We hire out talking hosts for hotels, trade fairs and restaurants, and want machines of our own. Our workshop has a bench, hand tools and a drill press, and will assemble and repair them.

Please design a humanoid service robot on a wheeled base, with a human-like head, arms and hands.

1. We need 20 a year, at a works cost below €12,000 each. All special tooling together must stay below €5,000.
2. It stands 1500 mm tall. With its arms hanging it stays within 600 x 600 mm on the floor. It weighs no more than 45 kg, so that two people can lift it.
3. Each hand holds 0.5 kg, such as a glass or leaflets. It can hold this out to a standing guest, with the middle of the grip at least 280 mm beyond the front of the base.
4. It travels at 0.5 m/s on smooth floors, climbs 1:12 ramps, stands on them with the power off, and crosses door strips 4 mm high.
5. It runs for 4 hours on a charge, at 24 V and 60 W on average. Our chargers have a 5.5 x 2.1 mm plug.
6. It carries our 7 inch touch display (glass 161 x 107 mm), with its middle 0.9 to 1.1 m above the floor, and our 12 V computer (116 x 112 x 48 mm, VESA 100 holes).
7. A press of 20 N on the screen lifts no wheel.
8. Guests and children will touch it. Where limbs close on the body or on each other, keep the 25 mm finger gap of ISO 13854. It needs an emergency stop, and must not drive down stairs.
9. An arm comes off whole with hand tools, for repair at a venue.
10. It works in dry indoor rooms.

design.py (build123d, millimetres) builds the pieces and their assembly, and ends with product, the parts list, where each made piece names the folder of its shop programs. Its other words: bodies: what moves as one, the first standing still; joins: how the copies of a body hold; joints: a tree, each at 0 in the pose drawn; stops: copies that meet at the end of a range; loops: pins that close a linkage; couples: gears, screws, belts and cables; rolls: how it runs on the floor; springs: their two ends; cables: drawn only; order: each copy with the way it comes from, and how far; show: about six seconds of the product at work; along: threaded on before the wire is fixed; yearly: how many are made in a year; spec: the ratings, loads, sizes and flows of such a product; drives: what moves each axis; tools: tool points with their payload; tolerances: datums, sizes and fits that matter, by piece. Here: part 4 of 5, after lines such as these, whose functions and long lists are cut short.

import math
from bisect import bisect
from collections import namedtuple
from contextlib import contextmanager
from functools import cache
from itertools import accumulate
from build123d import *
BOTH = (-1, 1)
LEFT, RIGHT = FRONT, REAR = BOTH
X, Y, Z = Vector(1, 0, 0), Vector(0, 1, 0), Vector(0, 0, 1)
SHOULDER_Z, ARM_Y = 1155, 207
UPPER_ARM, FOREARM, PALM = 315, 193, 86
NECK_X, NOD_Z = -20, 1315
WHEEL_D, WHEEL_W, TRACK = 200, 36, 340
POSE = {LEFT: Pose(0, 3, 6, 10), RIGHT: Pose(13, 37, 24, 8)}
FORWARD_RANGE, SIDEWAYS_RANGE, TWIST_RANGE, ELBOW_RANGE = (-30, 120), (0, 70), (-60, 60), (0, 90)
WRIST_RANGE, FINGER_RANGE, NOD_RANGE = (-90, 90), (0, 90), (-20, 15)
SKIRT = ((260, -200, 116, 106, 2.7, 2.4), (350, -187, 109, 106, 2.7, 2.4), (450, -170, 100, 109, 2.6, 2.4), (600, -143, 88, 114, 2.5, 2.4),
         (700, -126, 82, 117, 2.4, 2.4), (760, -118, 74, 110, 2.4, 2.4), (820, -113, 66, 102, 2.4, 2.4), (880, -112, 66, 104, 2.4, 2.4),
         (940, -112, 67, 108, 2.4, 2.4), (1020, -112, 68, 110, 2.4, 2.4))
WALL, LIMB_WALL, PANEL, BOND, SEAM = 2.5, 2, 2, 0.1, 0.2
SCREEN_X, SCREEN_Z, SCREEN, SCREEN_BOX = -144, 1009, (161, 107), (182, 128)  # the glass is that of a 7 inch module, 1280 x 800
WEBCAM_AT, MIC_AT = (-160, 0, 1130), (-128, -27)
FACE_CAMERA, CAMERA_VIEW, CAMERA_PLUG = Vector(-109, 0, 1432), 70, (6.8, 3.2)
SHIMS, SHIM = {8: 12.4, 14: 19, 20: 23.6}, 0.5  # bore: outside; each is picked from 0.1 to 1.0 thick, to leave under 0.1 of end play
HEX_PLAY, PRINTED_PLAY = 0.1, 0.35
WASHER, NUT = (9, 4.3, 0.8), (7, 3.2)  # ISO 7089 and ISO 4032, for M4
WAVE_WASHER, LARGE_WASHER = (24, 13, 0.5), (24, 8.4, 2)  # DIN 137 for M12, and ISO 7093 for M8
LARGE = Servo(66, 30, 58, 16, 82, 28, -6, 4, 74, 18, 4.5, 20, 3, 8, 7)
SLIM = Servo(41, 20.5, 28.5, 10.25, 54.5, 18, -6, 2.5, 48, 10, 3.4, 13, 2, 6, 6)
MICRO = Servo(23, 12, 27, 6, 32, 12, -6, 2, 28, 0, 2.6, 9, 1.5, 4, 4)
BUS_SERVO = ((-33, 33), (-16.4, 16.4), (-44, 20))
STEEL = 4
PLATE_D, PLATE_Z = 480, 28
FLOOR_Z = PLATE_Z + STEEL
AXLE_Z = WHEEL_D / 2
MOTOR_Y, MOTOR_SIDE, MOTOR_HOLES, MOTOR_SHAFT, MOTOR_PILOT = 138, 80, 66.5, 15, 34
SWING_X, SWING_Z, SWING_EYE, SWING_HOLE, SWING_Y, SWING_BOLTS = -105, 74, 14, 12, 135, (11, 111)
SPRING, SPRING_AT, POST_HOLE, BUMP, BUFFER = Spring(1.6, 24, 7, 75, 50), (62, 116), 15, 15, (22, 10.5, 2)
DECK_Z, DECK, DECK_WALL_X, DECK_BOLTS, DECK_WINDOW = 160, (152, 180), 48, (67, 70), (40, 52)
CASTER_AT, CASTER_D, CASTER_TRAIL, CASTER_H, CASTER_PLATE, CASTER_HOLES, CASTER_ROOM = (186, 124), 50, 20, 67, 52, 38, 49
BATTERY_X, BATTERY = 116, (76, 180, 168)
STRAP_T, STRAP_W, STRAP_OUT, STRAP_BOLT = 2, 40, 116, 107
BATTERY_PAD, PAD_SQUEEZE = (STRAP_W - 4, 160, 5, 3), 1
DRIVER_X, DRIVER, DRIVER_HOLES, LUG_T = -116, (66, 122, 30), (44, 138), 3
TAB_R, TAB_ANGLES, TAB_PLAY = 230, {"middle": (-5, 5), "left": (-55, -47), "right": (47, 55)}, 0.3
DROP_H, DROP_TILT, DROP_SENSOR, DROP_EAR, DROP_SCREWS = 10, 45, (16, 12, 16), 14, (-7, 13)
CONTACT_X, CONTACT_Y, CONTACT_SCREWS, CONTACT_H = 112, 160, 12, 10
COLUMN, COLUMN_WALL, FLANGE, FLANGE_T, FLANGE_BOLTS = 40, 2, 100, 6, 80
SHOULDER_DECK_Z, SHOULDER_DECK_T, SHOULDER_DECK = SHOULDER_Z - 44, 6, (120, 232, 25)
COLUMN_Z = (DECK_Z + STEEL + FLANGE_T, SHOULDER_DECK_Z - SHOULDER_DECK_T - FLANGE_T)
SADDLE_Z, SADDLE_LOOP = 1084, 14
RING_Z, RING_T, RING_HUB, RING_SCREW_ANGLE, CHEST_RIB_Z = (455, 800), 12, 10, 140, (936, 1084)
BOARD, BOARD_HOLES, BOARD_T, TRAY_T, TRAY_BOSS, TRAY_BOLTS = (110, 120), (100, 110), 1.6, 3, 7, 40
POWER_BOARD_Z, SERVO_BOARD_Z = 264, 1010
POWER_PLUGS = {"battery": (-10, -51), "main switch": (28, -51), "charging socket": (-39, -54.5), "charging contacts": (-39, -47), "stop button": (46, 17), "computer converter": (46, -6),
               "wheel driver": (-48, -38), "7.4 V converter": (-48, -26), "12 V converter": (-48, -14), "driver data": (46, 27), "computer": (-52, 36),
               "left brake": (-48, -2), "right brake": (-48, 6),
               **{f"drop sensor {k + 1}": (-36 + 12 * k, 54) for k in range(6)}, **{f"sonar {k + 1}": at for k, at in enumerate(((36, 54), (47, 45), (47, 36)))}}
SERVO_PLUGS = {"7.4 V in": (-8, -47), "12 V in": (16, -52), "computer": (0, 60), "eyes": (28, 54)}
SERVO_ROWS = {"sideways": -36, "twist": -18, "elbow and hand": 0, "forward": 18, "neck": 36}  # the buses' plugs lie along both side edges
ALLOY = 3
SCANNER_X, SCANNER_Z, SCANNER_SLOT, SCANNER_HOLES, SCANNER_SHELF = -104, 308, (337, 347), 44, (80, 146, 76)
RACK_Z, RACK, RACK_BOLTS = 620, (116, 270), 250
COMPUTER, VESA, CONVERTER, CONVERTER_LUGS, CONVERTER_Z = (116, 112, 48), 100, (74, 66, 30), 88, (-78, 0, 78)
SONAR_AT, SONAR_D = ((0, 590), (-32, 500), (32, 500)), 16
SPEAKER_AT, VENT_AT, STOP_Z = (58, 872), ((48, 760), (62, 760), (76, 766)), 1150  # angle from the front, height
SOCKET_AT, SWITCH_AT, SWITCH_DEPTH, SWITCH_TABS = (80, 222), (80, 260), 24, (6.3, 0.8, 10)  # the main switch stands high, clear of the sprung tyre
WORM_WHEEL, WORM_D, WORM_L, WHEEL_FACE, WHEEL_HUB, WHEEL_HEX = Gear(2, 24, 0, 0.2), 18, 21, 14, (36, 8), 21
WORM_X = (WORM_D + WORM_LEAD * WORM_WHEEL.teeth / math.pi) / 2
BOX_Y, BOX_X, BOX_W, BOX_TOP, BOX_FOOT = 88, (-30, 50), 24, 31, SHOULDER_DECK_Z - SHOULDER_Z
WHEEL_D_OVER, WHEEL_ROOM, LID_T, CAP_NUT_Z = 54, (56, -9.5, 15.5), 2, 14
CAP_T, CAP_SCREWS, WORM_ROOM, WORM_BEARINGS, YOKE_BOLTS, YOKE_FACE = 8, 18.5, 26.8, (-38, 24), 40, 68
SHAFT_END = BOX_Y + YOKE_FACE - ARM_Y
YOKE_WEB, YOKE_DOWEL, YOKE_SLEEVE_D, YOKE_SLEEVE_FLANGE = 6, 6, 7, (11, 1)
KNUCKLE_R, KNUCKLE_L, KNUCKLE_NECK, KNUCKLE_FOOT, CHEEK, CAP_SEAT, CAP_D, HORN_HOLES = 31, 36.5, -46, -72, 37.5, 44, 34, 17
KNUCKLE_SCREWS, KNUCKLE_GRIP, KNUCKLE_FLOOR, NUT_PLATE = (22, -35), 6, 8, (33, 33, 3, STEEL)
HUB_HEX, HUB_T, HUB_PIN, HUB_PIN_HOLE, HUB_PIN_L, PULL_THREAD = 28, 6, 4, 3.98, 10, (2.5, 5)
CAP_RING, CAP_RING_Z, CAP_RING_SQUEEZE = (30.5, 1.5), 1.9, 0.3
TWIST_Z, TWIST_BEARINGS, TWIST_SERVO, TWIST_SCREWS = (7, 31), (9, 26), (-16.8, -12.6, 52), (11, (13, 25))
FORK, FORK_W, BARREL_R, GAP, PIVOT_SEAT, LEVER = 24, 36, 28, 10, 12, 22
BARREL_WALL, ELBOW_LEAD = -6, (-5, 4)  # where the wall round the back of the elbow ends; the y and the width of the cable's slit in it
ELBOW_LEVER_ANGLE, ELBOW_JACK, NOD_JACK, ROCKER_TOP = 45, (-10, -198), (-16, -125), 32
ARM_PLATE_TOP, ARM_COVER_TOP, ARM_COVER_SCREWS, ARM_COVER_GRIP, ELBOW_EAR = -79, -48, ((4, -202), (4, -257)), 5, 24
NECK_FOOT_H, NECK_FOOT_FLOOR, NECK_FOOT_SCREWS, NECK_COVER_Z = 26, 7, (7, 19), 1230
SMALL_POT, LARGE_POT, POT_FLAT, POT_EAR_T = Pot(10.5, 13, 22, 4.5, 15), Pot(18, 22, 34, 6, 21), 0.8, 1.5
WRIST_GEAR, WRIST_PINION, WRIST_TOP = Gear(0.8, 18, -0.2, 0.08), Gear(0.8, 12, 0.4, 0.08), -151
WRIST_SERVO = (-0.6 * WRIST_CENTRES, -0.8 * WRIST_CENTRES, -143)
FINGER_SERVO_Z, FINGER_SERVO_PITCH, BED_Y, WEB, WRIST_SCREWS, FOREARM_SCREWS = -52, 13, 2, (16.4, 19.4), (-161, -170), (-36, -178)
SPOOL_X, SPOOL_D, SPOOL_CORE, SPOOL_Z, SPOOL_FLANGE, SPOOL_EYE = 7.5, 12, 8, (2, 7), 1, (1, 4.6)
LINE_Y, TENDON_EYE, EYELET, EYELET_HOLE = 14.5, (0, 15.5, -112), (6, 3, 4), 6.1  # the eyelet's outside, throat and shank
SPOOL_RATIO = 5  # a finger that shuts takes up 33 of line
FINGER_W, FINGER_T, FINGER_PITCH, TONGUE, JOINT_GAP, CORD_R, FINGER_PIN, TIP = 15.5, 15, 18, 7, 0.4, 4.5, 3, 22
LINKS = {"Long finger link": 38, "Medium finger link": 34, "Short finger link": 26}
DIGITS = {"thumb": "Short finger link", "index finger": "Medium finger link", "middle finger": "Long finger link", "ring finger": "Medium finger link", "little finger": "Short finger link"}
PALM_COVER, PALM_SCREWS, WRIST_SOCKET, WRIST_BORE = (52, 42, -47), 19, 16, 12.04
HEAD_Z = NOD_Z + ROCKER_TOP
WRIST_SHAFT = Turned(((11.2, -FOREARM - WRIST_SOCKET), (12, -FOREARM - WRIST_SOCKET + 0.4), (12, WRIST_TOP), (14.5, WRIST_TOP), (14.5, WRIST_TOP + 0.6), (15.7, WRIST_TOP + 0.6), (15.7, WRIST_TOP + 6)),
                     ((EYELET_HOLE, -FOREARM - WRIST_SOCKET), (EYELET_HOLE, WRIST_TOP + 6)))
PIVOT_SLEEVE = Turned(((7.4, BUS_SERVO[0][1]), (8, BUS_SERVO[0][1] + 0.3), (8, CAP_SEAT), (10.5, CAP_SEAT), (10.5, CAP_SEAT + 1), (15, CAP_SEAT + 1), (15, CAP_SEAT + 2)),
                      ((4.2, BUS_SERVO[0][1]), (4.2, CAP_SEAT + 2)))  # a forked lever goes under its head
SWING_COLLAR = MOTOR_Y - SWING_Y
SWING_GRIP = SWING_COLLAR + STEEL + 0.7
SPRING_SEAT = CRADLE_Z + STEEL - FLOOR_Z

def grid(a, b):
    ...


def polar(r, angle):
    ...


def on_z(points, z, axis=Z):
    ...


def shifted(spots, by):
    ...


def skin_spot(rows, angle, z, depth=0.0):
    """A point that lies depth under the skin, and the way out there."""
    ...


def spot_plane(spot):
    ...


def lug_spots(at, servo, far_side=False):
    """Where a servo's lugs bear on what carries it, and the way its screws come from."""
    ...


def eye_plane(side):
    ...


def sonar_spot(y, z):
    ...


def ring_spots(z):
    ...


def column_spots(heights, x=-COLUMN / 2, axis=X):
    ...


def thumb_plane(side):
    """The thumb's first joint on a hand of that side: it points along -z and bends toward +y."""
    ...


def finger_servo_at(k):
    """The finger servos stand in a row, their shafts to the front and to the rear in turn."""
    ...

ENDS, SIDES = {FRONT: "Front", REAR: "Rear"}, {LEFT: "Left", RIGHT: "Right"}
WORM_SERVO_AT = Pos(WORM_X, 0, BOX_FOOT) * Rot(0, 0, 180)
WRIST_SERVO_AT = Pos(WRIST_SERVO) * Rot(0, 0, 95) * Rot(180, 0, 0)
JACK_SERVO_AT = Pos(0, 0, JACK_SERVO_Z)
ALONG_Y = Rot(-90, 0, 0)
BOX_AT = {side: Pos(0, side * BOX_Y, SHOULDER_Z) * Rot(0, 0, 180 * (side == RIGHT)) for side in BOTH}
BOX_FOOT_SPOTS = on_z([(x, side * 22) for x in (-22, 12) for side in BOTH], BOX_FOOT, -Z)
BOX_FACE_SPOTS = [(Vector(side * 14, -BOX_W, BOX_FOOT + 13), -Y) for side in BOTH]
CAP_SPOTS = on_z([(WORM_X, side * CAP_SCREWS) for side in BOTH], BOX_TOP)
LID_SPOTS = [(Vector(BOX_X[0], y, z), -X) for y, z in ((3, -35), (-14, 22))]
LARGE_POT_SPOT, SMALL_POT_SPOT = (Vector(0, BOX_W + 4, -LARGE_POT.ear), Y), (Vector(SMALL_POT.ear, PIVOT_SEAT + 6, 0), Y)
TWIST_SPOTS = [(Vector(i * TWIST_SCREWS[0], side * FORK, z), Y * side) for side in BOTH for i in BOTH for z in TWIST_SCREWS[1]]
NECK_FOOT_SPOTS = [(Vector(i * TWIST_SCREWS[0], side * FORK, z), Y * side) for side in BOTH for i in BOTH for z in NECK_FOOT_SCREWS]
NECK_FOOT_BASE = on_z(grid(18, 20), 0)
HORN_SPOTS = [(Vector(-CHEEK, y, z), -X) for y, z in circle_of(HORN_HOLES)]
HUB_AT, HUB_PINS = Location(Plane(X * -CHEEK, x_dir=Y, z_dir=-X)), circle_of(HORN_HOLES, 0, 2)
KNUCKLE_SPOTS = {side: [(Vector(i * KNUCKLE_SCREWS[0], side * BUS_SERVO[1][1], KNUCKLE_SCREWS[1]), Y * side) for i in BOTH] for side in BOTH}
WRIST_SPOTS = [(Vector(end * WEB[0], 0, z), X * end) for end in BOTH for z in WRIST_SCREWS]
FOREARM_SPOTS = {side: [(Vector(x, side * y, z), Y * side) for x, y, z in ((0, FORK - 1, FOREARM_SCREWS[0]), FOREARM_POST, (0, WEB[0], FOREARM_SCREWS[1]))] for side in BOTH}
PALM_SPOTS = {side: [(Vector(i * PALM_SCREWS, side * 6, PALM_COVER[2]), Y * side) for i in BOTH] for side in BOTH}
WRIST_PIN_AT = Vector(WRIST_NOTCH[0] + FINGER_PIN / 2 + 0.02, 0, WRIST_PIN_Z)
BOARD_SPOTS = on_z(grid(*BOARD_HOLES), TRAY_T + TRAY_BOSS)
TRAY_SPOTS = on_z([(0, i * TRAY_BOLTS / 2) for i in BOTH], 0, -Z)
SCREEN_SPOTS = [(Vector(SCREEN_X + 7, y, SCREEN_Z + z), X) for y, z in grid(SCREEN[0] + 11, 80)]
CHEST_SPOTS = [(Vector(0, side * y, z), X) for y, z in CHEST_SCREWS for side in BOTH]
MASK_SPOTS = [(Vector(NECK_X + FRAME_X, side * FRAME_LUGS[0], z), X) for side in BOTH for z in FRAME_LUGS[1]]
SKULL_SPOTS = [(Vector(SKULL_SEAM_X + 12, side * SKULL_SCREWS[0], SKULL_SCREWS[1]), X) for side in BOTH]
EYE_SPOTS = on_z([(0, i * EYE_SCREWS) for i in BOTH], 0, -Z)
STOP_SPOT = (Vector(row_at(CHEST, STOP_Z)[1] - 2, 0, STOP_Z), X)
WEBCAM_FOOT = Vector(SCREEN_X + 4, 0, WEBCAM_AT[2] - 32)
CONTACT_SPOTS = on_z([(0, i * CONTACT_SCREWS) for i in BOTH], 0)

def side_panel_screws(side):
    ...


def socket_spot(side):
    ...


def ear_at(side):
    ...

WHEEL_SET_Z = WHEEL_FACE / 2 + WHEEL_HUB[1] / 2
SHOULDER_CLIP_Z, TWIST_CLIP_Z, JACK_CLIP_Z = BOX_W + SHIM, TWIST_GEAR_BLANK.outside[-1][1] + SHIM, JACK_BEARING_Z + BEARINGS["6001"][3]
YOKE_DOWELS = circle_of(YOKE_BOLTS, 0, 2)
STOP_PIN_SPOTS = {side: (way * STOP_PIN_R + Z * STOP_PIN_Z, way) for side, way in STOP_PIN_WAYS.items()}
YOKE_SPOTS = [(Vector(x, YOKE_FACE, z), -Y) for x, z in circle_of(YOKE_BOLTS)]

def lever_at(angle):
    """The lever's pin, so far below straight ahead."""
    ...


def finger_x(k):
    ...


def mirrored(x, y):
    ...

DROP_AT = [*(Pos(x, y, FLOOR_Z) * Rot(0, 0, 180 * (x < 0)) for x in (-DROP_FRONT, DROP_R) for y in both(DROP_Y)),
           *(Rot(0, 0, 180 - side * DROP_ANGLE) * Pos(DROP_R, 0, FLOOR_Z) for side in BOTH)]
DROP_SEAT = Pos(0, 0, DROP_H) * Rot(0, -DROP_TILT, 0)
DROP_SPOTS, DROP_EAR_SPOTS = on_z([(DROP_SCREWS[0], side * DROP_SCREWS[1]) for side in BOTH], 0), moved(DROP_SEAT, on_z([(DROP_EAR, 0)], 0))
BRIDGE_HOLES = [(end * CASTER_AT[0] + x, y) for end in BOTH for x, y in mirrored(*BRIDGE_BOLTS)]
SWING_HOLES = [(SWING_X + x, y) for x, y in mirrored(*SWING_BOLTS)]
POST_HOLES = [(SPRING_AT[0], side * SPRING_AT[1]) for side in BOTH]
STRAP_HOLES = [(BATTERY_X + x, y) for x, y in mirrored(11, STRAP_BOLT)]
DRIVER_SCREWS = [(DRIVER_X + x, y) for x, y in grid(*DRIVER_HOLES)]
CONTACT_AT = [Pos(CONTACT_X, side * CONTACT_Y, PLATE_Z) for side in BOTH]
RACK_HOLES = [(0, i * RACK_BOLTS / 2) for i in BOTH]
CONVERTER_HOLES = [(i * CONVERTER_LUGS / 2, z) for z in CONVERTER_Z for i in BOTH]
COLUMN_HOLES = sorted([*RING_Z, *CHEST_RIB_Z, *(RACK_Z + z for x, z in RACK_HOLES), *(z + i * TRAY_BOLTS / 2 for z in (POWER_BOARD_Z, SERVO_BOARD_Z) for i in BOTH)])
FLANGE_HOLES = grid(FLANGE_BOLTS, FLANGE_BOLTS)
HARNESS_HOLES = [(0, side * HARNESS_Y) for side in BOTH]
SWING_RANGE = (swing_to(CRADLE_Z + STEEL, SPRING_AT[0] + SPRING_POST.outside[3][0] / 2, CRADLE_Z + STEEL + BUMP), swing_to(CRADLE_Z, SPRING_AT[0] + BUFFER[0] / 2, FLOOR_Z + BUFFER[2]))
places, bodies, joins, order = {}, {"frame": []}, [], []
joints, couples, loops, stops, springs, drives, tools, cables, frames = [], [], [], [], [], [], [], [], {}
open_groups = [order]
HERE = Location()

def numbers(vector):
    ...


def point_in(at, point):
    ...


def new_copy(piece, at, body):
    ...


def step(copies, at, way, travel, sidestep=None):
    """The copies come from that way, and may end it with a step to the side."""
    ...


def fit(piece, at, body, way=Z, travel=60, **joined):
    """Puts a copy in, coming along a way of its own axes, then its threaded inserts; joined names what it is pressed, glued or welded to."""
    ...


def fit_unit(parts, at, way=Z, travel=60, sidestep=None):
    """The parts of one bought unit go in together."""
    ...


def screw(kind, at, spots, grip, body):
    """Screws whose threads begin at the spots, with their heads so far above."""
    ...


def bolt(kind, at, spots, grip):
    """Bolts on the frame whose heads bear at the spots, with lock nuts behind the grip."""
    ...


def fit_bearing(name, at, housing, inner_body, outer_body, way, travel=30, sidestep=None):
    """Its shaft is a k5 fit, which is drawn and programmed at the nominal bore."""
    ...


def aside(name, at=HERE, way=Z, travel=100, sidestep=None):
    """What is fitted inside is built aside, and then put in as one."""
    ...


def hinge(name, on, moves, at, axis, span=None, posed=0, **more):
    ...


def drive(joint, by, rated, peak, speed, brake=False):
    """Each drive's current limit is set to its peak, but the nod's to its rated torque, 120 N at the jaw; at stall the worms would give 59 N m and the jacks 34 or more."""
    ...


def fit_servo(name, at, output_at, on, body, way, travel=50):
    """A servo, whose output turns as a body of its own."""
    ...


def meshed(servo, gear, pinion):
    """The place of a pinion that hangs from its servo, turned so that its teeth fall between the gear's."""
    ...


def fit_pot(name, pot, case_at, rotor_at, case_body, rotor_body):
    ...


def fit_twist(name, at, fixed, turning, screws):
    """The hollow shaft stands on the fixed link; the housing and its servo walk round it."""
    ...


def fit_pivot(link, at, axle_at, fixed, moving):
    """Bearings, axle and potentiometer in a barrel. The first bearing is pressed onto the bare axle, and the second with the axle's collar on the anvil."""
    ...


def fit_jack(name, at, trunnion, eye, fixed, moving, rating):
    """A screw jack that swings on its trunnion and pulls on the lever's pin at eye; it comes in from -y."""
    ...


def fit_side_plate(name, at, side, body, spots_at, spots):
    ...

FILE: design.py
def close_pivot(link, at, axle_at, lever, fixed, moving):
    for point, axis in [(Y * side * (FORK + ALLOY), Y * side) for side in BOTH]:
        fit("Washer M4", axle_at * Location(spot_plane((point, axis))), fixed, travel=10)
        screw("Screw M4x8", axle_at, [(point, axis)], WASHER[2], fixed)
    fit("Grooved pin 5x40", at * Pos(lever - Y * 20) * ALONG_Y, moving, -Z, 50, press=link)


def fit_drives():
    """The cradle with both drives, hinged on its brackets and pressed down by two springs."""
    body, pivot = "drive cradle", Vector(SWING_X, 0, SWING_Z)
    with aside(body):
        cradle = fit("Drive cradle", HERE, body)
        for side in BOTH:
            name, hub = f"{SIDES[side].lower()} wheel", TRACK / 2 - MOTOR_Y + WHEEL_W / 2 - 6
            motor_at = Location(Plane((0, side * MOTOR_Y, AXLE_Z), x_dir=X, z_dir=Y * side))
            motor = fit_unit([("Wheel gearmotor", motor_at, body), ("Wheel gearmotor shaft", motor_at, name)], HERE, Z, 100)
            screw("Bolt M5x12", motor_at, on_z(grid(MOTOR_HOLES, MOTOR_HOLES), 0), STEEL, body)
            bush_at = Location(spot_plane((pivot + Y * side * SWING_Y, Y * side)))
            fit("Swing bush", bush_at, "frame", -Z, 15)
            fit("Swing bracket", Pos(SWING_X, side * SWING_Y, FLOOR_Z) * Rot(0, 0, 180 * (side == LEFT)), "frame", -Y, 15)
            fit("Wave washer M12", bush_at * Pos(0, 0, SWING_COLLAR + STEEL), "frame", travel=10)
            fit("Large washer M8", bush_at * Pos(0, 0, SWING_GRIP), "frame", travel=10)
            bolt("Bolt M8x25", bush_at, on_z([(0, 0)], SWING_GRIP + LARGE_WASHER[2]), SWING_GRIP + LARGE_WASHER[2] + STEEL)
            fit("Drive wheel", motor_at * Pos(0, 0, TRACK / 2 - MOTOR_Y), name, travel=80)
            fit("Wheel washer", motor_at * Pos(0, 0, hub), name, travel=15)
            screw("Bolt M5x12", motor_at, on_z([(0, 0)], hub), 2, name)
            hinge(name, body, name, Pos(0, side * TRACK / 2, AXLE_Z), -Y)
            drive(name, motor, 7.6, 15, 287, brake=True)  # 0.5 m/s
    bolt("Bolt M5x16", HERE, on_z(SWING_HOLES, PLATE_Z, -Z), 2 * STEEL)
    for x, y in POST_HOLES:
        seat = Vector(x, y, FLOOR_Z + SPRING_SEAT)
        springs.append({"copy": fit("Drive spring", Pos(seat), body), "from": [body, numbers(seat)], "to": ["frame", numbers(seat + Z * SPRING.fitted)]})
        post = fit("Spring post", Pos(x, y, FLOOR_Z), "frame", travel=80)
        screw("Bolt M5x16", HERE, on_z([(x, y)], FLOOR_Z, -Z), STEEL, "frame")
    hinge("suspension", "frame", body, Pos(pivot), Y, SWING_RANGE, holds_by="load")
    stops.extend({"joint": "suspension", "at": angle, "between": [cradle, other]} for angle, other in zip(SWING_RANGE, (post, "Buffer-1")))


def fit_chassis():
    plate = fit("Chassis plate", Pos(0, 0, PLATE_Z), "frame")
    for x, y in POST_HOLES:
        fit("Buffer", Pos(x, y, FLOOR_Z), "frame", glue=plate)
    fit_drives()
    for end in BOTH:
        fit("Deck wall", Pos(end * DECK_WALL_X, 0, FLOOR_Z) * Rot(0, 0, -end * 90), "frame", travel=130)
    bolt("Bolt M5x16", HERE, on_z(mirrored(*DECK_BOLTS), PLATE_Z, -Z), 2 * STEEL)
    for end in BOTH:
        with aside(f"{ENDS[end].lower()} casters"):
            fit("Caster bridge", Pos(end * CASTER_AT[0], 0, FLOOR_Z), "frame")
            for side in BOTH:
                name, at = f"{ENDS[end].lower()} {SIDES[side].lower()} caster", Pos(end * CASTER_AT[0], side * CASTER_AT[1], 0)
                wheel_at = at * Pos(CASTER_TRAIL, 0, CASTER_D / 2)
                fit_unit([("Caster plate", at, "frame"), ("Caster fork", at, name), ("Caster wheel", wheel_at * ALONG_Y, f"{name} wheel")], at, -Z)
                bolt("Bolt M5x16", at, on_z(grid(CASTER_HOLES, CASTER_HOLES), CASTER_H - 3, -Z), 3 + STEEL)
                hinge(name, "frame", name, at * Pos(0, 0, CASTER_H - 8), Z)
                hinge(f"{name} wheel", name, f"{name} wheel", wheel_at, -Y)
    bolt("Bolt M5x16", HERE, on_z(BRIDGE_HOLES, PLATE_Z, -Z), 2 * STEEL)
    for at in CONTACT_AT:
        with aside(f"contact at {at.position.Y:g}", way=-Z, travel=30):
            fit("Contact block", at, "frame")
            fit("Charging contact", at * Pos(0, 0, -CONTACT_H) * Rot(180, 0, 0), "frame", travel=30)
            fit("Lock nut M4", at * Pos(0, 0, -5), "frame", travel=20)
        screw("Screw M3x8", at, CONTACT_SPOTS, STEEL, "frame")
    for at in DROP_AT:
        fit("Sensor holder", at, "frame", travel=30)
        screw("Screw M3x8", at, DROP_SPOTS, STEEL, "frame")
        fit("Drop sensor", at * DROP_SEAT, "frame", travel=10)
        screw("Tapping screw 2.9x9.5", at, DROP_EAR_SPOTS, LUG_T, "frame")
    fit("Motor driver", Pos(DRIVER_X, 0, FLOOR_Z), "frame")
    screw("Screw M4x8", HERE, on_z(DRIVER_SCREWS, FLOOR_Z), LUG_T, "frame")
    fit("Battery", Pos(BATTERY_X, 0, FLOOR_Z), "frame", travel=180)
    with aside("battery strap", travel=180):
        strap = fit("Battery strap", Pos(BATTERY_X, 0, FLOOR_Z), "frame")
        fit("Battery pad", Pos(BATTERY_X, 0, FLOOR_Z + BATTERY[2] - PAD_SQUEEZE), "frame", -Z, 180, glue=strap)
    screw("Screw M4x6", HERE, on_z(STRAP_HOLES, FLOOR_Z), STRAP_T, "frame")


def behind_column(z, x=COLUMN / 2):
    return Location(Plane((x, 0, z), x_dir=Y, z_dir=X))


def fit_board(name, z):
    at = behind_column(z)
    with aside(name.lower(), at):
        fit("Board tray", at, "frame")
        fit(name, at * Pos(0, 0, TRAY_T + TRAY_BOSS), "frame")
        screw("Screw M3x6", at, BOARD_SPOTS, BOARD_T, "frame")
    return at


def fit_column():
    with aside("column"):
        column = fit("Column", HERE, "frame")
        for z in COLUMN_HOLES:
            fit("Column sleeve", behind_column(z, -COLUMN / 2), "frame", -Z, 45, weld=column)
        fit("Column flange", Pos(0, 0, COLUMN_Z[0] - FLANGE_T), "frame", -Z, weld=column)
        fit("Column flange", Pos(0, 0, COLUMN_Z[1]), "frame", weld=column)
        fit("Column deck", Pos(0, 0, DECK_Z), "frame", -Z)
        bolt("Bolt M8x25", HERE, on_z(FLANGE_HOLES, COLUMN_Z[0]), FLANGE_T + STEEL)
    bolt("Bolt M5x16", HERE, on_z(mirrored(*DECK_BOLTS), DECK_Z + STEEL), 2 * STEEL)
    for side in BOTH:
        fit("Cable saddle", Location(spot_plane((Vector(0, side * COLUMN / 2, SADDLE_Z), Y * side))), "frame", travel=20, glue=column)
    at = fit_board("Power board", POWER_BOARD_Z)
    with aside("scanner", way=-X):
        fit("Scanner shelf", Pos(-COLUMN / 2, 0, SCANNER_Z) * Rot(0, 0, 90), "frame")
        fit("Laser scanner", Pos(SCANNER_X, 0, SCANNER_Z), "frame")
        screw("Screw M3x8", Pos(SCANNER_X, 0, SCANNER_Z), on_z(grid(SCANNER_HOLES, SCANNER_HOLES), 0, -Z), STRAP_T, "frame")
    screw("Bolt M4x50", at, TRAY_SPOTS, COLUMN + STRAP_T, "frame")
    screw("Bolt M4x45", fit_board("Servo board", SERVO_BOARD_Z), TRAY_SPOTS, COLUMN, "frame")
    at = behind_column(RACK_Z)
    with aside("converters", at):
        fit("Converter rack", at, "frame")
        for name, z in zip(("Converter 12 V", "Converter 12 V", "Converter 7.4 V"), CONVERTER_Z):
            fit(name, at * Pos(0, z, ALLOY), "frame")
        bolt("Screw M4x12", at, on_z(CONVERTER_HOLES, ALLOY + LUG_T), ALLOY + LUG_T)
    at = Location(Plane((-COLUMN / 2, 0, RACK_Z), x_dir=-Y, z_dir=-X))
    with aside("computer", at):
        fit("Computer rack", at, "frame")
        fit("Computer", at * Pos(0, 0, ALLOY), "frame")
        screw("Screw M4x8", at, on_z(grid(VESA, VESA), ALLOY, -Z), ALLOY, "frame")
    bolt("Bolt M4x55", at, on_z(RACK_HOLES, ALLOY), COLUMN + 2 * ALLOY)


def fit_worm_drive(side):
    name, box_at = SIDES[side].lower(), BOX_AT[side]
    shoulder, worm_body, turn = f"{name} shoulder", f"{name} worm", -side * POSE[side].forward
    shaft_at = box_at * Rot(0, turn, 0) * ALONG_Y
    worm_at = box_at * Pos(WORM_X, 0, 0) * Rot(0, 0, 180 + WORM_WHEEL.teeth * turn)
    with aside(f"{name} worm box"):
        box = fit("Worm box", box_at, "frame")
        lower = fit_bearing("6803", worm_at * Pos(0, 0, WORM_BEARINGS[0]), box, worm_body, "frame", Z, 80)
        worm = fit("Worm", worm_at, worm_body, travel=80, press=lower)
        fit("Shim 8", worm_at * Pos(0, 0, WORM_BEARINGS[1] - SHIM), worm_body, travel=15)
        for point, axis in CAP_SPOTS:
            fit("Nut M4", box_at * Pos(point.X, point.Y, CAP_NUT_Z - NUT[1]), "frame", Y * math.copysign(1, point.Y), 15)
        with aside(f"{name} worm cap", travel=20):
            cap = fit("Worm cap", box_at, "frame")
            joins.append([fit_bearing("608", worm_at * Pos(0, 0, WORM_BEARINGS[1]), cap, worm_body, "frame", -Z), worm, "press"])
        screw("Screw M4x30", box_at, CAP_SPOTS, CAP_T - 2, "frame")
        wheel = new_copy("Worm wheel", shaft_at, shoulder)
        step([wheel], box_at, -X, 65)
        with aside(f"{shoulder} shaft", shaft_at, -Z, 70):  # the outer bearing and the pins are pressed onto the bare shaft, which then slides through the wheel
            shaft = fit("Shoulder shaft", shaft_at, shoulder)
            rings = [fit_bearing("6805", shaft_at * Pos(0, 0, -BOX_W), box, shoulder, "frame", Z, 70)]
            fit("Dowel 8x20", shaft_at * Location(spot_plane(STOP_PIN_SPOTS[side])), shoulder, travel=15, press=shaft)
            for x, y in YOKE_DOWELS:
                fit("Dowel 6x12", shaft_at * Pos(x, y, SHAFT_END - YOKE_WEB), shoulder, -Z, 15, press=shaft)
        rings.append(fit_bearing("6804", shaft_at * Pos(0, 0, BOX_W - 7), box, shoulder, "frame", Z))  # with the shaft's flange on the anvil
        joins.extend([ring, shaft, "press"] for ring in rings)
        screw("Set screw M4x8", shaft_at, [(Vector((HEX_PLAY - WHEEL_HEX) / 2, 0, WHEEL_SET_Z), -X)], 8, shoulder)
        fit("Worm lid", box_at, "frame", -X, 15)
        screw("Tapping screw 2.2x6.5", box_at, LID_SPOTS, LID_T, "frame")
        fit("Shim 20", shaft_at * Pos(0, 0, SHOULDER_CLIP_Z - SHIM), shoulder, travel=20)
        fit("Circlip 20", shaft_at * Pos(0, 0, SHOULDER_CLIP_Z), shoulder, travel=20, snap=shaft)
        seat = Pos(0, 0, LARGE_POT_SPOT[0].Y)
        fit_pot("Large", LARGE_POT, box_at * Rot(0, 90, 0) * ALONG_Y * seat, shaft_at * seat, "frame", shoulder)
    screw("Bolt M4x12", box_at, BOX_FOOT_SPOTS, SHOULDER_DECK_T, "frame")
    servo = fit_servo("Large", box_at * WORM_SERVO_AT, worm_at * Pos(0, 0, BOX_FOOT), "frame", worm_body, -Z, 30)
    joins.append([servo[1], worm, "press"])
    screw("Screw M4x10", box_at, lug_spots(WORM_SERVO_AT, LARGE), LARGE.lug_t, "frame")
    hinge(f"{shoulder} forward", "frame", shoulder, Pos(0, side * ARM_Y, SHOULDER_Z), Y, FORWARD_RANGE, POSE[side].forward)
    couples.append({"follows": worm_body, "drive": f"{shoulder} forward", "ratio": -side * WORM_WHEEL.teeth, "between": [worm, wheel]})
    drive(f"{shoulder} forward", servo, 10, 20, 30)


def fit_neck():
    at = frames["neck rocker"] = Pos(NECK_X, 0, NOD_Z)
    foot_at = Pos(NECK_X, 0, SHOULDER_DECK_Z)
    fit("Neck foot", foot_at, "frame")
    screw("Screw M4x12", foot_at, NECK_FOOT_BASE, NECK_FOOT_FLOOR, "frame")
    fit_side_plate("Neck plate", at, 1, "frame", foot_at, NECK_FOOT_SPOTS)
    fit_jack("neck nod", at, NOD_JACK, lever_at(0), "frame", "neck rocker", (6, 18, 40))
    with aside("neck rocker", travel=60, sidestep=-Y * ALLOY):
        rocker = fit("Neck rocker", at, "neck rocker")
        fit_pivot(rocker, at, at, "frame", "neck rocker")
    fit_side_plate("Neck plate", at, -1, "frame", foot_at, NECK_FOOT_SPOTS)
    close_pivot(rocker, at, at, lever_at(0), "frame", "neck rocker")
    hinge("neck nod", "frame", "neck rocker", at, -Y, NOD_RANGE)
    for side in BOTH:
        cover_at = at * Rot(0, 0, 180 * (side == LEFT))
        fit("Neck cover", cover_at, "frame", Y, 45)
        screw("Screw M3x8", cover_at, [(Vector(0, FORK + ALLOY, NECK_COVER_Z - NOD_Z), Y)], ARM_COVER_GRIP, "frame")


def fit_shoulders():
    with aside("shoulders"):
        deck = fit("Shoulder deck", Pos(0, 0, SHOULDER_DECK_Z - SHOULDER_DECK_T), "frame")
        fit_neck()
        for x, y in HARNESS_HOLES:
            fit("Long cable bush", Pos(x, y, SHOULDER_DECK_Z), "frame", travel=20, press=deck)
        fit_worm_drive(LEFT)
        fit_worm_drive(RIGHT)
    bolt("Bolt M8x25", HERE, on_z(FLANGE_HOLES, SHOULDER_DECK_Z), SHOULDER_DECK_T + FLANGE_T)


def fit_head():
    at = frames["head"] = Pos(NECK_X, 0, HEAD_Z)
    fit_twist("head turn", at, "neck rocker", "head", "Screw M3x8")
    fit("Head frame", HERE, "head", X, 70)
    screw("Screw M3x8", at, TWIST_SPOTS, 4, "head")
    with aside("face", way=-X, travel=120):
        mask = fit("Face mask", HERE, "head")
        for side in BOTH:
            fit("Eye display", Location(eye_plane(side)), "head", -Z, 20)
            screw("Tapping screw 2.2x6.5", Location(eye_plane(side)), EYE_SPOTS, 1.6, "head")
            fit("Ear disc", ear_at(side), "head", travel=20, glue=mask)
        fit("Face camera", Location(Plane(FACE_CAMERA - X * 6, z_dir=X)), "head", travel=20, glue=mask)
    screw("Screw M3x8", HERE, MASK_SPOTS, 4, "head")
    fit("Skull", HERE, "head", X, 60)
    screw("Screw M3x8", HERE, SKULL_SPOTS, 4, "head")


def fit_hand(side, at, hand):
    name, pose = SIDES[side].lower(), POSE[side]
    palm = fit(f"{SIDES[side]} palm", at, hand)
    chains = []
    for k, (digit, first) in enumerate(DIGITS.items()):
        joint_at = at * (Pos(finger_x(k), 0, -PALM) * Rot(0, 0, 180 * (side == RIGHT)) if k else Location(thumb_plane(side)))
        bend, parent, chain = pose.fingers if k else pose.thumb, hand, []
        for n, link in enumerate((first, "Short finger link", "Fingertip"), 1):
            link_body = f"{name} {digit} {n}"
            hinge(link_body, parent, link_body, joint_at, X, FINGER_RANGE, bend)
            frames[link_body] = joint_at * Rot(bend, 0, 0)
            chain.append((link, joint_at, link_body, parent))
            joint_at, parent = frames[link_body] * Pos(0, 0, -LINKS.get(link, 0)), link_body
        chains.append(chain)
    links = {hand: palm}
    for chain in chains:
        first = chain[0][2]
        with aside(first, frames[first], -Z, 25):
            for link, joint_at, link_body, parent in chain:
                links[link_body] = fit(link, frames[link_body], link_body, -Z, 25)
                if parent != hand:
                    fit("Grooved pin 3x14", joint_at * Location(Plane(X * -7, z_dir=X)), parent, travel=20, press=links[parent])
    fit("Grooved pin 3x14", chains[0][0][1] * Location(Plane(X * -7, z_dir=X)), hand, Z * side, 20, press=palm)
    fit("Grooved pin 3x70", at * Location(Plane((-35, 0, -PALM), z_dir=X)), hand, travel=80, press=palm)
    fit(f"{SIDES[side]} palm cover", at, hand, Y * side, 15)
    screw("Screw M3x8", at, PALM_SPOTS[side], 3.5, hand)
    tools.append({"on": palm, "at": point_in(at, (0, -side * 10, -PALM + 14)), "payload_kg": 0.5})
    return palm


def fit_forearm(side, at, axle_at, upper):
    name = SIDES[side].lower()
    forearm, hand, hand_at = f"{name} forearm", f"{name} hand", at * Pos(0, 0, -FOREARM)
    frames[forearm], frames[hand] = at, hand_at
    frame = fit("Forearm frame", at, forearm)
    fit_pivot(frame, at, axle_at, upper, forearm)
    fit("Line eyelet", at * Pos(TENDON_EYE), forearm, travel=10, glue=frame)
    winches = {}
    for k, digit in enumerate(DIGITS):
        servo_at, spool_body = at * finger_servo_at(k), f"{name} {digit} spool"
        servo = winches[digit] = fit_servo("Micro", servo_at, servo_at, forearm, spool_body, Z, 35)
        screw("Tapping screw 2.2x6.5", at, lug_spots(finger_servo_at(k), MICRO, True), MICRO.lug_t, forearm)
        fit("Spool", servo_at, spool_body, travel=10, press=servo[1])
        screw("Bolt M2x6", servo_at, on_z([(0, 0)], MICRO.boss_h + MICRO.spline_h), 1.5, spool_body)
    pinion_at = at * meshed(WRIST_SERVO, WRIST_GEAR, WRIST_PINION)
    with aside(f"{name} wrist", at, -Z, 70):
        housing = fit("Wrist housing", at, forearm)
        with aside(f"{name} wrist shaft", at, Z, 80):  # the upper bearing is pressed onto the bare shaft, and the lower with the shaft's gear on the anvil
            shaft = fit("Wrist shaft", at, hand)
            rings = [fit_bearing("6801", at * Pos(0, 0, WRIST_TOP - 5), housing, hand, forearm, -Z, 70)]
        rings.append(fit_bearing("6801", at * Pos(0, 0, 1 - FOREARM), housing, hand, forearm, -Z))
        joins.extend([ring, shaft, "press"] for ring in rings)
        for (d, z), way in zip(WRIST_SHAFT.inside, BOTH):
            fit("Line eyelet", at * Location(Plane(Z * z, z_dir=Z * way)), hand, travel=10, glue=shaft)
        with aside(f"{name} wrist servo", at, Z, 30):
            servo = fit_servo("Micro", at * WRIST_SERVO_AT, pinion_at, forearm, f"{name} wrist pinion", -Z)
            pinion = fit("Wrist pinion", pinion_at, f"{name} wrist pinion", travel=10, press=servo[1])
        screw("Tapping screw 2.2x6.5", at, lug_spots(WRIST_SERVO_AT, MICRO), MICRO.lug_t, forearm)
    screw("Screw M3x8", at, WRIST_SPOTS, WEB[1] - WEB[0], forearm)
    with aside(hand, at, -Z, 30):
        palm = fit_hand(side, hand_at, hand)
    fit("Grooved pin 3x30", hand_at * Pos(WRIST_PIN_AT - Y * 15) * ALONG_Y, hand, Z * side, 40, press=palm)
    hinge(f"{name} wrist", forearm, hand, hand_at, Z, WRIST_RANGE)
    couples.append({"follows": f"{name} wrist pinion", "drive": f"{name} wrist", "ratio": WRIST_GEAR.teeth / WRIST_PINION.teeth, "between": [pinion, shaft]})
    drive(f"{name} wrist", servo, 0.35, 0.85, 240)
    for k, (digit, servo) in enumerate(winches.items()):
        first = f"{name} {digit} 1"
        # One line pulls all three joints, which share its travel as the grasp lets them; they are given equal shares
        couples.extend({"follows": f"{name} {digit} {follower}", "drive": first, "ratio": ratio, "cable": True} for follower, ratio in (("spool", -SPOOL_RATIO * (-1) ** k), (2, 1), (3, 1)))
        drive(first, servo, 0.17, 0.5, 90)
    return frame


def fit_arm(side):
    name, pose = SIDES[side].lower(), POSE[side]
    shoulder, knuckle, upper, forearm = (f"{name} {link}" for link in ("shoulder", "knuckle", "upper arm", "forearm"))
    at = frames[upper] = Pos(0, side * ARM_Y, SHOULDER_Z) * Rot(0, pose.forward, 0)
    yoke_at = frames[shoulder] = frames[knuckle] = at * Rot(0, 0, 180 * (side == RIGHT))
    twist_at, axle_at = at * Pos(0, 0, KNUCKLE_FOOT) * Rot(180, 0, 0), at * Pos(0, 0, -UPPER_ARM)
    elbow_at, lever = axle_at * Rot(0, pose.elbow, 0), lever_at(ELBOW_LEVER_ANGLE)
    fit(f"{SIDES[side]} armhole plate", HERE, "frame", Y * side, 30)
    screw("Screw M3x8", BOX_AT[side], BOX_FACE_SPOTS, 4, "frame")
    yoke = fit("Shoulder yoke", yoke_at, shoulder, -Y, 30)
    joins.extend([dowel, yoke, "press"] for dowel in bodies[shoulder] if dowel.startswith("Dowel 6x12"))
    hub = fit("Yoke hub", yoke_at * HUB_AT, shoulder, travel=20, glue=yoke)
    for spot in YOKE_SPOTS:
        fit("Yoke sleeve", yoke_at * Location(spot_plane(spot)), shoulder, travel=15, glue=yoke)
    screw("Bolt M4x12", yoke_at, YOKE_SPOTS, YOKE_WEB + YOKE_SLEEVE_FLANGE[1], shoulder)
    with aside(f"{name} arm", yoke_at, -Y, 80):
        servo = fit_unit([("Bus servo", yoke_at, knuckle), ("Bus servo output", yoke_at, shoulder)], yoke_at)
        for half, piece in zip(BOTH, ("Outer knuckle", "Inner knuckle")):
            fit(piece, yoke_at, knuckle, Y * half, 25)
            screw("Screw M3x10", yoke_at, KNUCKLE_SPOTS[half], KNUCKLE_GRIP, knuckle)
            if half < 0:
                with aside(f"{name} nut plate", yoke_at, Y, 40):
                    plate_at = yoke_at * Pos(0, 0, KNUCKLE_FOOT + KNUCKLE_FLOOR)
                    plate = fit("Nut plate", plate_at, knuckle)
                    fit("Short cable bush", plate_at * Pos(0, 0, STEEL), knuckle, travel=10, press=plate)
        fit_twist(f"{upper} twist", twist_at, knuckle, upper, "Screw M3x16")
        fit_side_plate("Arm plate", at, 1, upper, twist_at, TWIST_SPOTS)
        fit_jack(f"{name} elbow", at, ELBOW_JACK, (Pos(0, 0, -UPPER_ARM) * Rot(0, pose.elbow, 0) * Pos(lever)).position, upper, forearm, (6, 18, 40))
        with aside(forearm, at, -Z, 60, -Y * ALLOY):
            frame = fit_forearm(side, elbow_at, axle_at, upper)
        fit_side_plate("Arm plate", at, -1, upper, twist_at, TWIST_SPOTS)
        close_pivot(frame, elbow_at, axle_at, lever, upper, forearm)
        for half, word in zip(BOTH, SIDES.values()):
            fit(f"{word} forearm cover", elbow_at, forearm, Y * half, 35)
            screw("Screw M3x8", elbow_at, FOREARM_SPOTS[half], 4, forearm)
            fit(f"{word} upper arm cover", at, upper, Y * half, 45)
            screw("Screw M3x8", at, [(Vector(x, half * (FORK + ALLOY), z), Y * half) for x, z in ARM_COVER_SCREWS], ARM_COVER_GRIP, upper)
    for pin, (x, y) in zip(("Pull dowel 4x10", "Diamond pin 4x10"), HUB_PINS):
        fit(pin, yoke_at * HUB_AT * Pos(x, y, HUB_T - HUB_PIN_L), shoulder, travel=20, press=hub)
    screw("Bolt M3x10", yoke_at, HORN_SPOTS, HUB_T, shoulder)
    along_x = yoke_at * Rot(0, 90, 0)
    with aside(f"{shoulder} pivot", along_x, Z, 25):  # the bearing is pressed onto the bare sleeve
        sleeve = fit("Pivot sleeve", along_x, knuckle)
        joins.append([fit_bearing("688", along_x * Pos(0, 0, CAP_SEAT - 5), yoke, knuckle, shoulder, -Z, 20), sleeve, "press"])
    screw("Screw M4x20", along_x, on_z([(0, 0)], PIVOT_SLEEVE.outside[-1][1]), 0, knuckle)
    for end in BOTH:
        cap_at = yoke_at * Location(Plane(X * end * CAP_SEAT, z_dir=X * end))
        with aside(f"{shoulder} {ENDS[end].lower()} cap", cap_at, Z, 15):
            cap = fit("Shoulder cap", cap_at, shoulder)
            ring = new_copy("O-ring", cap_at * Pos(0, 0, CAP_RING_Z), shoulder)
            open_groups[-1].append({"put": [ring], "in_place": "opened"})
        joins.extend([ring, other, "press"] for other in (cap, yoke))
    hinge(f"{shoulder} sideways", shoulder, knuckle, yoke_at, -X, SIDEWAYS_RANGE)
    drive(f"{shoulder} sideways", servo, 7, 17.7, 60)
    hinge(f"{name} elbow", upper, forearm, axle_at, Y, ELBOW_RANGE, pose.elbow)

def fit_skirt():
    with aside("front skirt", way=-X, travel=200):
        shell = fit("Front skirt", HERE, "frame")
        for name in ("Lower", "Upper"):
            fit(f"{name} front ring", HERE, "frame", X, 170, glue=shell)
        panel = fit("Front panel", HERE, "frame", -X, 30, glue=shell)
        for at in SONAR_AT:
            fit("Ultrasonic sensor", Location(spot_plane(sonar_spot(*at))), "frame", travel=25, glue=panel)
        for side in BOTH:
            speaker = skin_spot(SKIRT, side * SPEAKER_AT[0], SPEAKER_AT[1])
            panel = fit(f"{SIDES[side]} midriff panel", HERE, "frame", speaker[1], 20, glue=shell)
            fit("Speaker", Location(spot_plane(speaker)) * Pos(0, 0, -7), "frame", -Z, 20, glue=panel)
            fit(f"{SIDES[side]} hip panel", HERE, "frame", speaker[1], 20, glue=shell)
    for name in ("Lower", "Upper"):
        fit(f"{name} rear ring", HERE, "frame", X, 100)
    screw("Bolt M4x55", HERE, column_spots(RING_Z), COLUMN + RING_HUB, "frame")
    with aside("rear skirt", way=X, travel=130):
        fit("Rear band", HERE, "frame", X, 80, glue=fit("Rear skirt", HERE, "frame"))
    screw("Screw M4x8", HERE, [spot for z in RING_Z for spot in ring_spots(z)], WALL + BOND, "frame")


def fit_chest():
    with aside("chest", way=-X, travel=160):
        shell = fit("Chest shell", HERE, "frame")
        fit("Chest display", behind_column(SCREEN_Z, SCREEN_SPOTS[0][0].X), "frame", travel=150)
        screw("Screw M3x6", HERE, SCREEN_SPOTS, 2, "frame")
        fit("Chest camera", Pos(WEBCAM_FOOT), "frame", travel=15)
        fit("Microphone", Pos(*MIC_AT, SCREEN_Z + SCREEN_BOX[1] / 2 + 12), "frame", travel=15, glue=shell)
    screw("Bolt M4x45", HERE, column_spots(CHEST_RIB_Z), COLUMN, "frame")
    with aside("back", way=X, travel=100):
        fit("Back shell", HERE, "frame")
        at = Location(spot_plane(STOP_SPOT))
        fit("Emergency stop button", at, "frame", travel=50)
        fit("Ring nut M22", at * Pos(0, 0, -9), "frame", -Z, 45)
    screw("Screw M3x8", HERE, CHEST_SPOTS, 4, "frame")


def fit_base():
    for end in BOTH:
        with aside(f"{ENDS[end].lower()} base", way=X * end, travel=280):
            shell = fit(f"{ENDS[end]} base shell", HERE, "frame")
            for where in TAB_ANGLES:
                fit(f"{ENDS[end]} {where} hem tab", HERE, "frame", -Z, 50, glue=shell)
            for side in BOTH:
                at = Location(spot_plane(shifted(side_panel_screws(side), -WALL - BOND / 2)[end == REAR]))
                with aside(f"{ENDS[end].lower()} {SIDES[side].lower()} screw pad", at, -Z, 20):
                    fit("Screw pad", at, "frame", glue=shell)
            fit(f"{ENDS[end]} collar", HERE, "frame", Z, 170, glue=shell)
    for side in BOTH:
        at = Location(spot_plane(socket_spot(side)))
        with aside(f"{SIDES[side].lower()} side panel", at, Z, 40):
            fit(f"{SIDES[side]} side panel", HERE, "frame")
            fit("Charging socket" if side == LEFT else "Main switch", at, "frame", travel=45)
            fit("Thin nut M8" if side == LEFT else "Ring nut M22", at * Pos(0, 0, -7.5 if side == LEFT else -8.5), "frame", -Z, 35)
        screw("Screw M3x10", HERE, side_panel_screws(side), PANEL - 0.2, "frame")


fit_chassis()
fit_column()
fit_shoulders()
fit_head()
fit_arm(LEFT)
fit_arm(RIGHT)
fit_skirt()
fit_chest()
fit_base()


# ================================================================ cables
CABLE_BEND = 3.5  # bend radius, in diameters
BUS = 3.6  # a servo bus: two cores of 1 mm2 in thin-wall ETFE, and a data core
# The corners of the slack bows: in the chest for the shoulder's sideways swing, and in the upper arm for the elbow's bend
SHOULDER_BOW, HAND_BOW, POT_BOW = (22, 22, SHOULDER_Z - 21), (27, 10, 70 - UPPER_ARM), (30, 85 - UPPER_ARM)
LINE, ELASTIC = "white nylon", "white rubber"  # the line is braided polyethylene that bears 400 N


def lead(d, *legs, finish="black rubber"):
    """A cable that runs straight between rounded corners; a leg is a body and the corners on it, in that body's own frame."""
    corners = [(body, (frames.get(body, HERE) * Pos(Vector(point))).position) for body, *points in legs for point in points]
    ways = [(b - a).normalized() for (_, a), (_, b) in zip(corners, corners[1:])]
    through = [(*corners[0], ways[0])]
    for (body, corner), before, after in zip(corners[1:], ways, ways[1:]):
        half, r = math.radians(before.get_angle(after)) / 2, max(CABLE_BEND * d, 3)
        crown = [(body, corner + (after - before) * r * math.tan(half / 2) / math.cos(half) / 2, (before + after).normalized())] * (half > math.pi / 8)
        reach = max(r * math.tan(half), 1)
        through += [(body, corner - before * reach, before), *crown, (body, corner + after * reach, after)]
    through.append((*corners[-1], ways[-1]))
    cables.append({"d": d, "finish": finish, "through": [[body, numbers(point), numbers(way)] for body, point, way in through]})


def wire(d, *points):
    lead(d, ("frame", *points))


def from_plug(name, rise, plugs=POWER_PLUGS, z=POWER_BOARD_Z):
    """A lead's first two points: its plug, and the corner above it."""
    return [(COLUMN / 2 + TRAY_T + TRAY_BOSS + BOARD_T + x, plugs[name][0], z + plugs[name][1]) for x in (0, rise)]


def from_servo_plug(name, rise):
    return from_plug(name, rise, SERVO_PLUGS, SERVO_BOARD_Z)


def from_edge(y, z, way, run):
    """A lead's first two points, at a plug that lies flat on the servo board's edge."""
    start = Vector(COLUMN / 2 + TRAY_T + TRAY_BOSS + BOARD_T + 3, y, SERVO_BOARD_Z + z)
    return [start, start + way * run]


def from_bus_plug(name, side):
    return from_edge(side * BOARD[0] / 2, SERVO_ROWS[name], Y * side, 28)


def into(spot, depth, run):
    """A lead's last two points, behind a unit that ends so deep under its spot."""
    return [spot[0] - spot[1] * (depth + k) for k in (run, 0)]


def lay_base_cables():
    driver_top, back, y = FLOOR_Z + DRIVER[2], BATTERY_X + BATTERY[0] / 2, POWER_PLUGS["battery"][0]
    wire(8, *from_plug("battery", back), (back + 32, y, 156), (back, y, 156))
    wire(8, *from_plug("main switch", 42), (56, 78, 200), *into(socket_spot(RIGHT), SWITCH_DEPTH + SWITCH_TABS[2], 48))
    wire(3, *from_plug("charging socket", 28), (50, -110, 222), *into(socket_spot(LEFT), 13, 12))
    for side in BOTH:
        wire(2.6, *from_plug("charging contacts", 50 + side * 6), (100, side * 120, 222), *[(CONTACT_X, side * CONTACT_Y, z) for z in (120, PLATE_Z + 10)])
        y = side * DECK_WINDOW[1]
        lead(5, ("frame", *[(DRIVER_X - 10, y, z) for z in (driver_top, AXLE_Z + 14)]), ("drive cradle", (-62, y, AXLE_Z), (2 - MOTOR_SIDE / 2, y, AXLE_Z)))
        y -= side * 9
        lead(2.6, ("frame", *from_plug(f"{SIDES[side].lower()} brake", 38), (64, side * 84, 240), (0, side * 84, 230), (-96, y, 175), (-96, y, AXLE_Z + 6)),
             ("drive cradle", (-62, y, AXLE_Z), (2 - MOTOR_SIDE / 2, y, AXLE_Z)))
    for name, d, side in (("wheel driver", 6, LEFT), ("driver data", 3, RIGHT)):
        wire(d, *from_plug(name, 30), (56, side * 96, 226), (0, side * 96, 215), (DRIVER_X, side * 45, 190), (DRIVER_X, side * 25, 120), (DRIVER_X, side * 25, driver_top))
    for k, at in enumerate(DROP_AT):
        end, side = (math.copysign(1, v) for v in (at.position.X, at.position.Y))
        bow = (end * 180, side * 100, 150) if abs(at.position.Y) < CASTER_AT[1] else (end * 128, side * 150, 140)
        wire(2.6, *from_plug(f"drop sensor {k + 1}", 30 + 3 * k), (62, side * 80, 285), (end * 90, side * 106, 226), bow, *[point_in(at * DROP_SEAT, Z * (DROP_SENSOR[2] + z)) for z in (14, 0)])


def lay_column_cables():
    foot, top, face_x = RACK_Z - COMPUTER[1] / 2, RACK_Z + COMPUTER[1] / 2, -COLUMN / 2 - ALLOY
    for name, d, x, z in zip(("computer converter", "12 V converter", "7.4 V converter"), (4, 5, 6), (48, 40, 32), CONVERTER_Z):
        wire(d, *from_plug(name, 66 - x / 3), (x, -60, 400), (x, -60, RACK_Z + z), (x, -CONVERTER[0] / 2, RACK_Z + z))
    z = RACK_Z + CONVERTER_Z[0]
    wire(4, (32, CONVERTER[0] / 2, z), (32, 70, z), (-46, 70, foot - 34), (-46, 35, foot - 34), (-46, 35, foot))
    for name, d, x, z in zip(("12 V in", "7.4 V in"), (6, 9), (46, 34), CONVERTER_Z[1:]):
        wire(d, *from_edge(SERVO_PLUGS[name][0], -BOARD[1] / 2, -Z, 50), (x - 2, 40, 825), (x, 46, 780), (x, 72, RACK_Z + z + 50), (x, 72, RACK_Z + z), (x, CONVERTER[0] / 2, RACK_Z + z))
    for k, (y, z) in enumerate(SONAR_AT):
        behind = into(sonar_spot(y, z), 16, 12)
        side, lane = -1 if y < 0 else 1, 44 + 3 * k
        wire(2.6, *from_plug(f"sonar {k + 1}", 14 + 3 * k), (50, side * lane, 345), (0, side * (lane + 6), 380), (-80, side * lane, 430), (-100, side * lane, 475), *behind)
    wire(3, *from_plug("computer", 20), (48, -36, 345), (face_x - 10, -38, 420), (face_x - 10, -38, foot))
    wire(3, (SCANNER_X + 38, 0, SCANNER_Z + 11), (-45, 0, SCANNER_Z + 11), (-45, -16, 420), (-45, -16, foot))
    wire(3, *from_edge(*SERVO_PLUGS["computer"], Z, 28), (60, -20, 1090), (58, -40, 1000), (44, -48, 925), (face_x - 10, -40, 860), (face_x - 10, -40, top))
    wire(3, *from_plug("stop button", 26), (52, 36, 345), (14, 31, 400), (14, 31, 1040), (4, 39.5, 1075), (4, 39.5, 1124), (14, 0, STOP_Z), STOP_SPOT[0] - X * 38)
    wire(5, (-60, -11, top), (-60, -11, SCREEN_Z), (SCREEN_X + 15, -11, SCREEN_Z))
    x, z = WEBCAM_FOOT.X + 11, SCREEN_Z + SCREEN[1] / 2
    wire(2.6, (-60, 10, top), (-60, 10, z - 25), (-100, 0, z), (x, 0, z), (x, 0, WEBCAM_AT[2]), (WEBCAM_AT[0] + 18, 0, WEBCAM_AT[2]))
    wire(2.6, (-60, -32, top), (-60, -32, z - 25), (*MIC_AT, z + 5), (*MIC_AT, z + 22))
    for side in BOTH:
        wire(3, (-46, side * 50, top), (-46, side * 50, 830), *into(skin_spot(SKIRT, side * SPEAKER_AT[0], SPEAKER_AT[1]), 24, 12))


def lay_head_cables():
    nod, bottom = frames["neck nod jack"] * JACK_SERVO_AT, TWIST_SERVO[2] + SLIM.height

    def up_the_neck(x, y):
        return [("frame", (NECK_X + 20 + x, y, 1215), (NECK_X + 16 + x, y, NOD_Z - 40)), ("neck rocker", (12 + x, y, 4), (x, y, 26), (x, y, ROCKER_TOP + TWIST_Z[1]))]

    def through_deck(x, side, y=39.5):
        return (x, side * y, 1075), (x, side * y, 1126)

    servo_end = (SLIM.length - SLIM.shaft_in, -5, -20)
    wire(BUS, *from_bus_plug("neck", LEFT), (4, -78, 1046), *through_deck(4, LEFT), point_in(nod, Vector(servo_end) + X * 18), point_in(nod, servo_end))
    (_, *neck), rocker = up_the_neck(2.8, 0)
    lead(BUS, ("frame", *from_bus_plug("neck", RIGHT), (2, 78, 1046), *through_deck(0, RIGHT, 41.5), (16, 8, 1165), *neck), rocker,
         ("head", (2.8, 0, 54), (34, 11, 62), (36, -19, bottom - 6), (TWIST_SERVO[0] + servo_end[0], -19, bottom - 6)))
    eyes = [frames["head"].inverse() * Location(eye_plane(side)) for side in BOTH]
    (_, *neck), rocker = up_the_neck(0, 2.6)
    lead(2.6, ("frame", *from_servo_plug("eyes", 16), (46, 64, 1040), (2, 62, 1040), *through_deck(-4, RIGHT), (8, 12, 1160), *neck), rocker,
         ("head", (0, 2.6, 62), point_in(eyes[1], (0, 6, -20)), point_in(eyes[1], (0, 6, -1.6))))
    lead(2.6, ("head", *[point_in(eye, (0, -6, z)) for eye, zs in zip(eyes, ((-1.6, -14), (-14, -1.6))) for z in zs]))
    (_, *neck), rocker = up_the_neck(-2.8, 0)
    camera = FACE_CAMERA + X * 6 - frames["head"].position
    lead(2.6, ("frame", *[(-33, -31, z) for z in (RACK_Z + COMPUTER[1] / 2, 1030)], *through_deck(-4, LEFT), (4, -18, 1180), *neck), rocker, ("head", (-2.8, 0, camera.Z), camera))
    y = SMALL_POT_SPOT[0].Y + 2.5
    lead(1.5, ("neck rocker", (0, y, -SMALL_POT.case / 2), (0, y, -BARREL_R - 2)), ("frame", (NECK_X + 10, y, 1230), point_in(nod, (25, y, -18)), point_in(nod, (25, SLIM.width / 2, -18))))


def lay_arm_cables(side):
    name = SIDES[side].lower()
    shoulder, knuckle, upper, forearm = (f"{name} {link}" for link in ("shoulder", "knuckle", "upper arm", "forearm"))
    servo_z, pot_y = SHOULDER_DECK_Z - LARGE.height, side * (BOX_Y - LARGE_POT_SPOT[0].Y - LARGE_POT.height)
    wire(3, *from_bus_plug("forward", side), (side * -10, side * BOX_Y, servo_z - 25), (side * -10, side * BOX_Y, servo_z))
    wire(1.5, (0, pot_y, SHOULDER_Z - 14), (0, side * 42, SHOULDER_Z - 14), (0, side * 42, servo_z + 16), (0, side * (BOX_Y - LARGE.width / 2), servo_z + 16))
    jack = frames[upper].inverse() * frames[f"{name} elbow jack"] * JACK_SERVO_AT
    twist_end, twist_z = TWIST_SERVO[0] + SLIM.length - SLIM.shaft_in, KNUCKLE_FOOT - TWIST_SERVO[2]

    def into_knuckle(bus, x):
        """Its three leads lie side by side; the yoke's x is turned round on the right."""
        return [("frame", *from_bus_plug(bus, side), (x + 2, side * 68, SERVO_BOARD_Z + SERVO_ROWS[bus] + 8), *[(x, side * 34.5, z) for z in (1052, SHOULDER_DECK_Z + 10)],
                 *[(SHOULDER_BOW[0] + 2 * x, side * SHOULDER_BOW[1], z) for z in (SHOULDER_BOW[2], SHOULDER_Z)], *[(x, side * y, SHOULDER_Z) for y in (42, 72)]),
                (shoulder, (-side * x, YOKE_FACE - 4, 0)), (knuckle, (-side * x, 22, 8), (-side * x, 22, -20))]

    def down_the_twist(x):
        return knuckle, (-side * x, 22, -47), (-side * x / 2, 0, -55), (-side * x / 2, 0, KNUCKLE_FOOT - 8)

    lead(BUS, *into_knuckle("sideways", 0), (knuckle, (0, BUS_SERVO[1][1], -34)))
    lead(BUS, *into_knuckle("twist", 3.8), down_the_twist(3.8), (upper, (2, -1.5, twist_z - 12), (25, -19, twist_z - 20), (32, 17, twist_z - 20), (twist_end, 17, twist_z - 20)))
    lead(BUS, *into_knuckle("elbow and hand", -3.8), down_the_twist(-3.8), (upper, (-2, -2, twist_z - 6), point_in(jack, (8, 3, -SLIM.height))))
    bed = FINGER_SERVO_Z + MICRO.width / 2
    lead(3, (upper, point_in(jack, (24, SLIM.width / 2, -24)), point_in(jack, (25, 21, -19)), (15, -19, ELBOW_JACK[1] - 22), HAND_BOW, (12, ELBOW_LEAD[0], 45 - UPPER_ARM)), (forearm, (12, ELBOW_LEAD[0], -4), (11.5, -5.5, -20), (8, -9, bed)))
    y, way = SMALL_POT_SPOT[0].Y + 2.5, lever_at(ELBOW_LEVER_ANGLE - 90) / LEVER
    lead(1.5, (forearm, way * SMALL_POT.case / 2 + Y * y, way * (BARREL_R + 4) + Y * y), (upper, (0, y, 77 - UPPER_ARM), (POT_BOW[0], y, POT_BOW[1]), point_in(jack, (24, -y, -18)), point_in(jack, (24, -SLIM.width / 2, -18))))
    under = finger_servo_at(0).position.Y - MICRO.height
    for k in range(len(DIGITS)):
        for core, colour in zip((-1.3, 0, 1.3), ("black", "red", "yellow")):
            x, z = 6 * (-1) ** k + core, FINGER_SERVO_Z - k * FINGER_SERVO_PITCH
            end = [(x, y, z - FINGER_SERVO_PITCH) for y in (under - 5, under)] if k < len(DIGITS) - 1 else [(core - 7, y, z - 18) for y in (under - 5, under + 1.3)]
            lead(1.2, (forearm, (x, under, z), (x, under - 5, z), *end), finish=f"{colour} rubber")


def lay_tendons(side):
    """A line from each spool closes its finger. A 2.5 latex cord along the back, knotted 80% stretched and so 1.9 thick, opens it against its heels with 3.7 N:
    17 N mm at each joint, where the heaviest finger's weight asks 6.4."""
    name = SIDES[side].lower()
    forearm, hand, throat = f"{name} forearm", f"{name} hand", (EYELET[2] - 1) / 2
    for k, (digit, first) in enumerate(DIGITS.items()):
        spool = finger_servo_at(k).position
        dx, dy = polar(EYELET[1] / 2 - 0.5, 90 + 30 * (-1) ** k * ((k + 1) // 2))  # the lines lie side by side in the eyelets' throats
        frames[f"{name} {digit} spool"] = frames[forearm]
        for face in BOTH[::-1]:
            links = [(f"{name} {digit} {n}", *[(0, face * CORD_R, z) for z in zs[face > 0:]]) for n, zs in enumerate(((0, -8, 9 - LINKS[first]), (0, -8, 9 - LINKS["Short finger link"]), (0, -8, -14.5)), 1)]
            y, x = -side * face * CORD_R, finger_x(k)
            palm = [(x, y, -66), (x, y, 9 - PALM)] if k else [(-14, -side * face * 2, -34), point_in(Location(thumb_plane(side)), (0, face * CORD_R, 7))]
            if face > 0:
                lead(0.5, (f"{name} {digit} spool", (spool.X + (-1) ** k * (SPOOL_CORE / 2 + 0.2), LINE_Y, spool.Z)),
                     (forearm, (dx, TENDON_EYE[1] - dy, TENDON_EYE[2] - throat), (dx, dy, WRIST_SHAFT.inside[1][1] - throat)),
                     (hand, (dx, 0, throat - WRIST_SOCKET), *[(x / 2, y, -52)] * (abs(x) > PALM_SCREWS and k > 0), *palm), *links, finish=LINE)
            else:
                lead(1.9, (hand, *palm), *links, finish=ELASTIC)
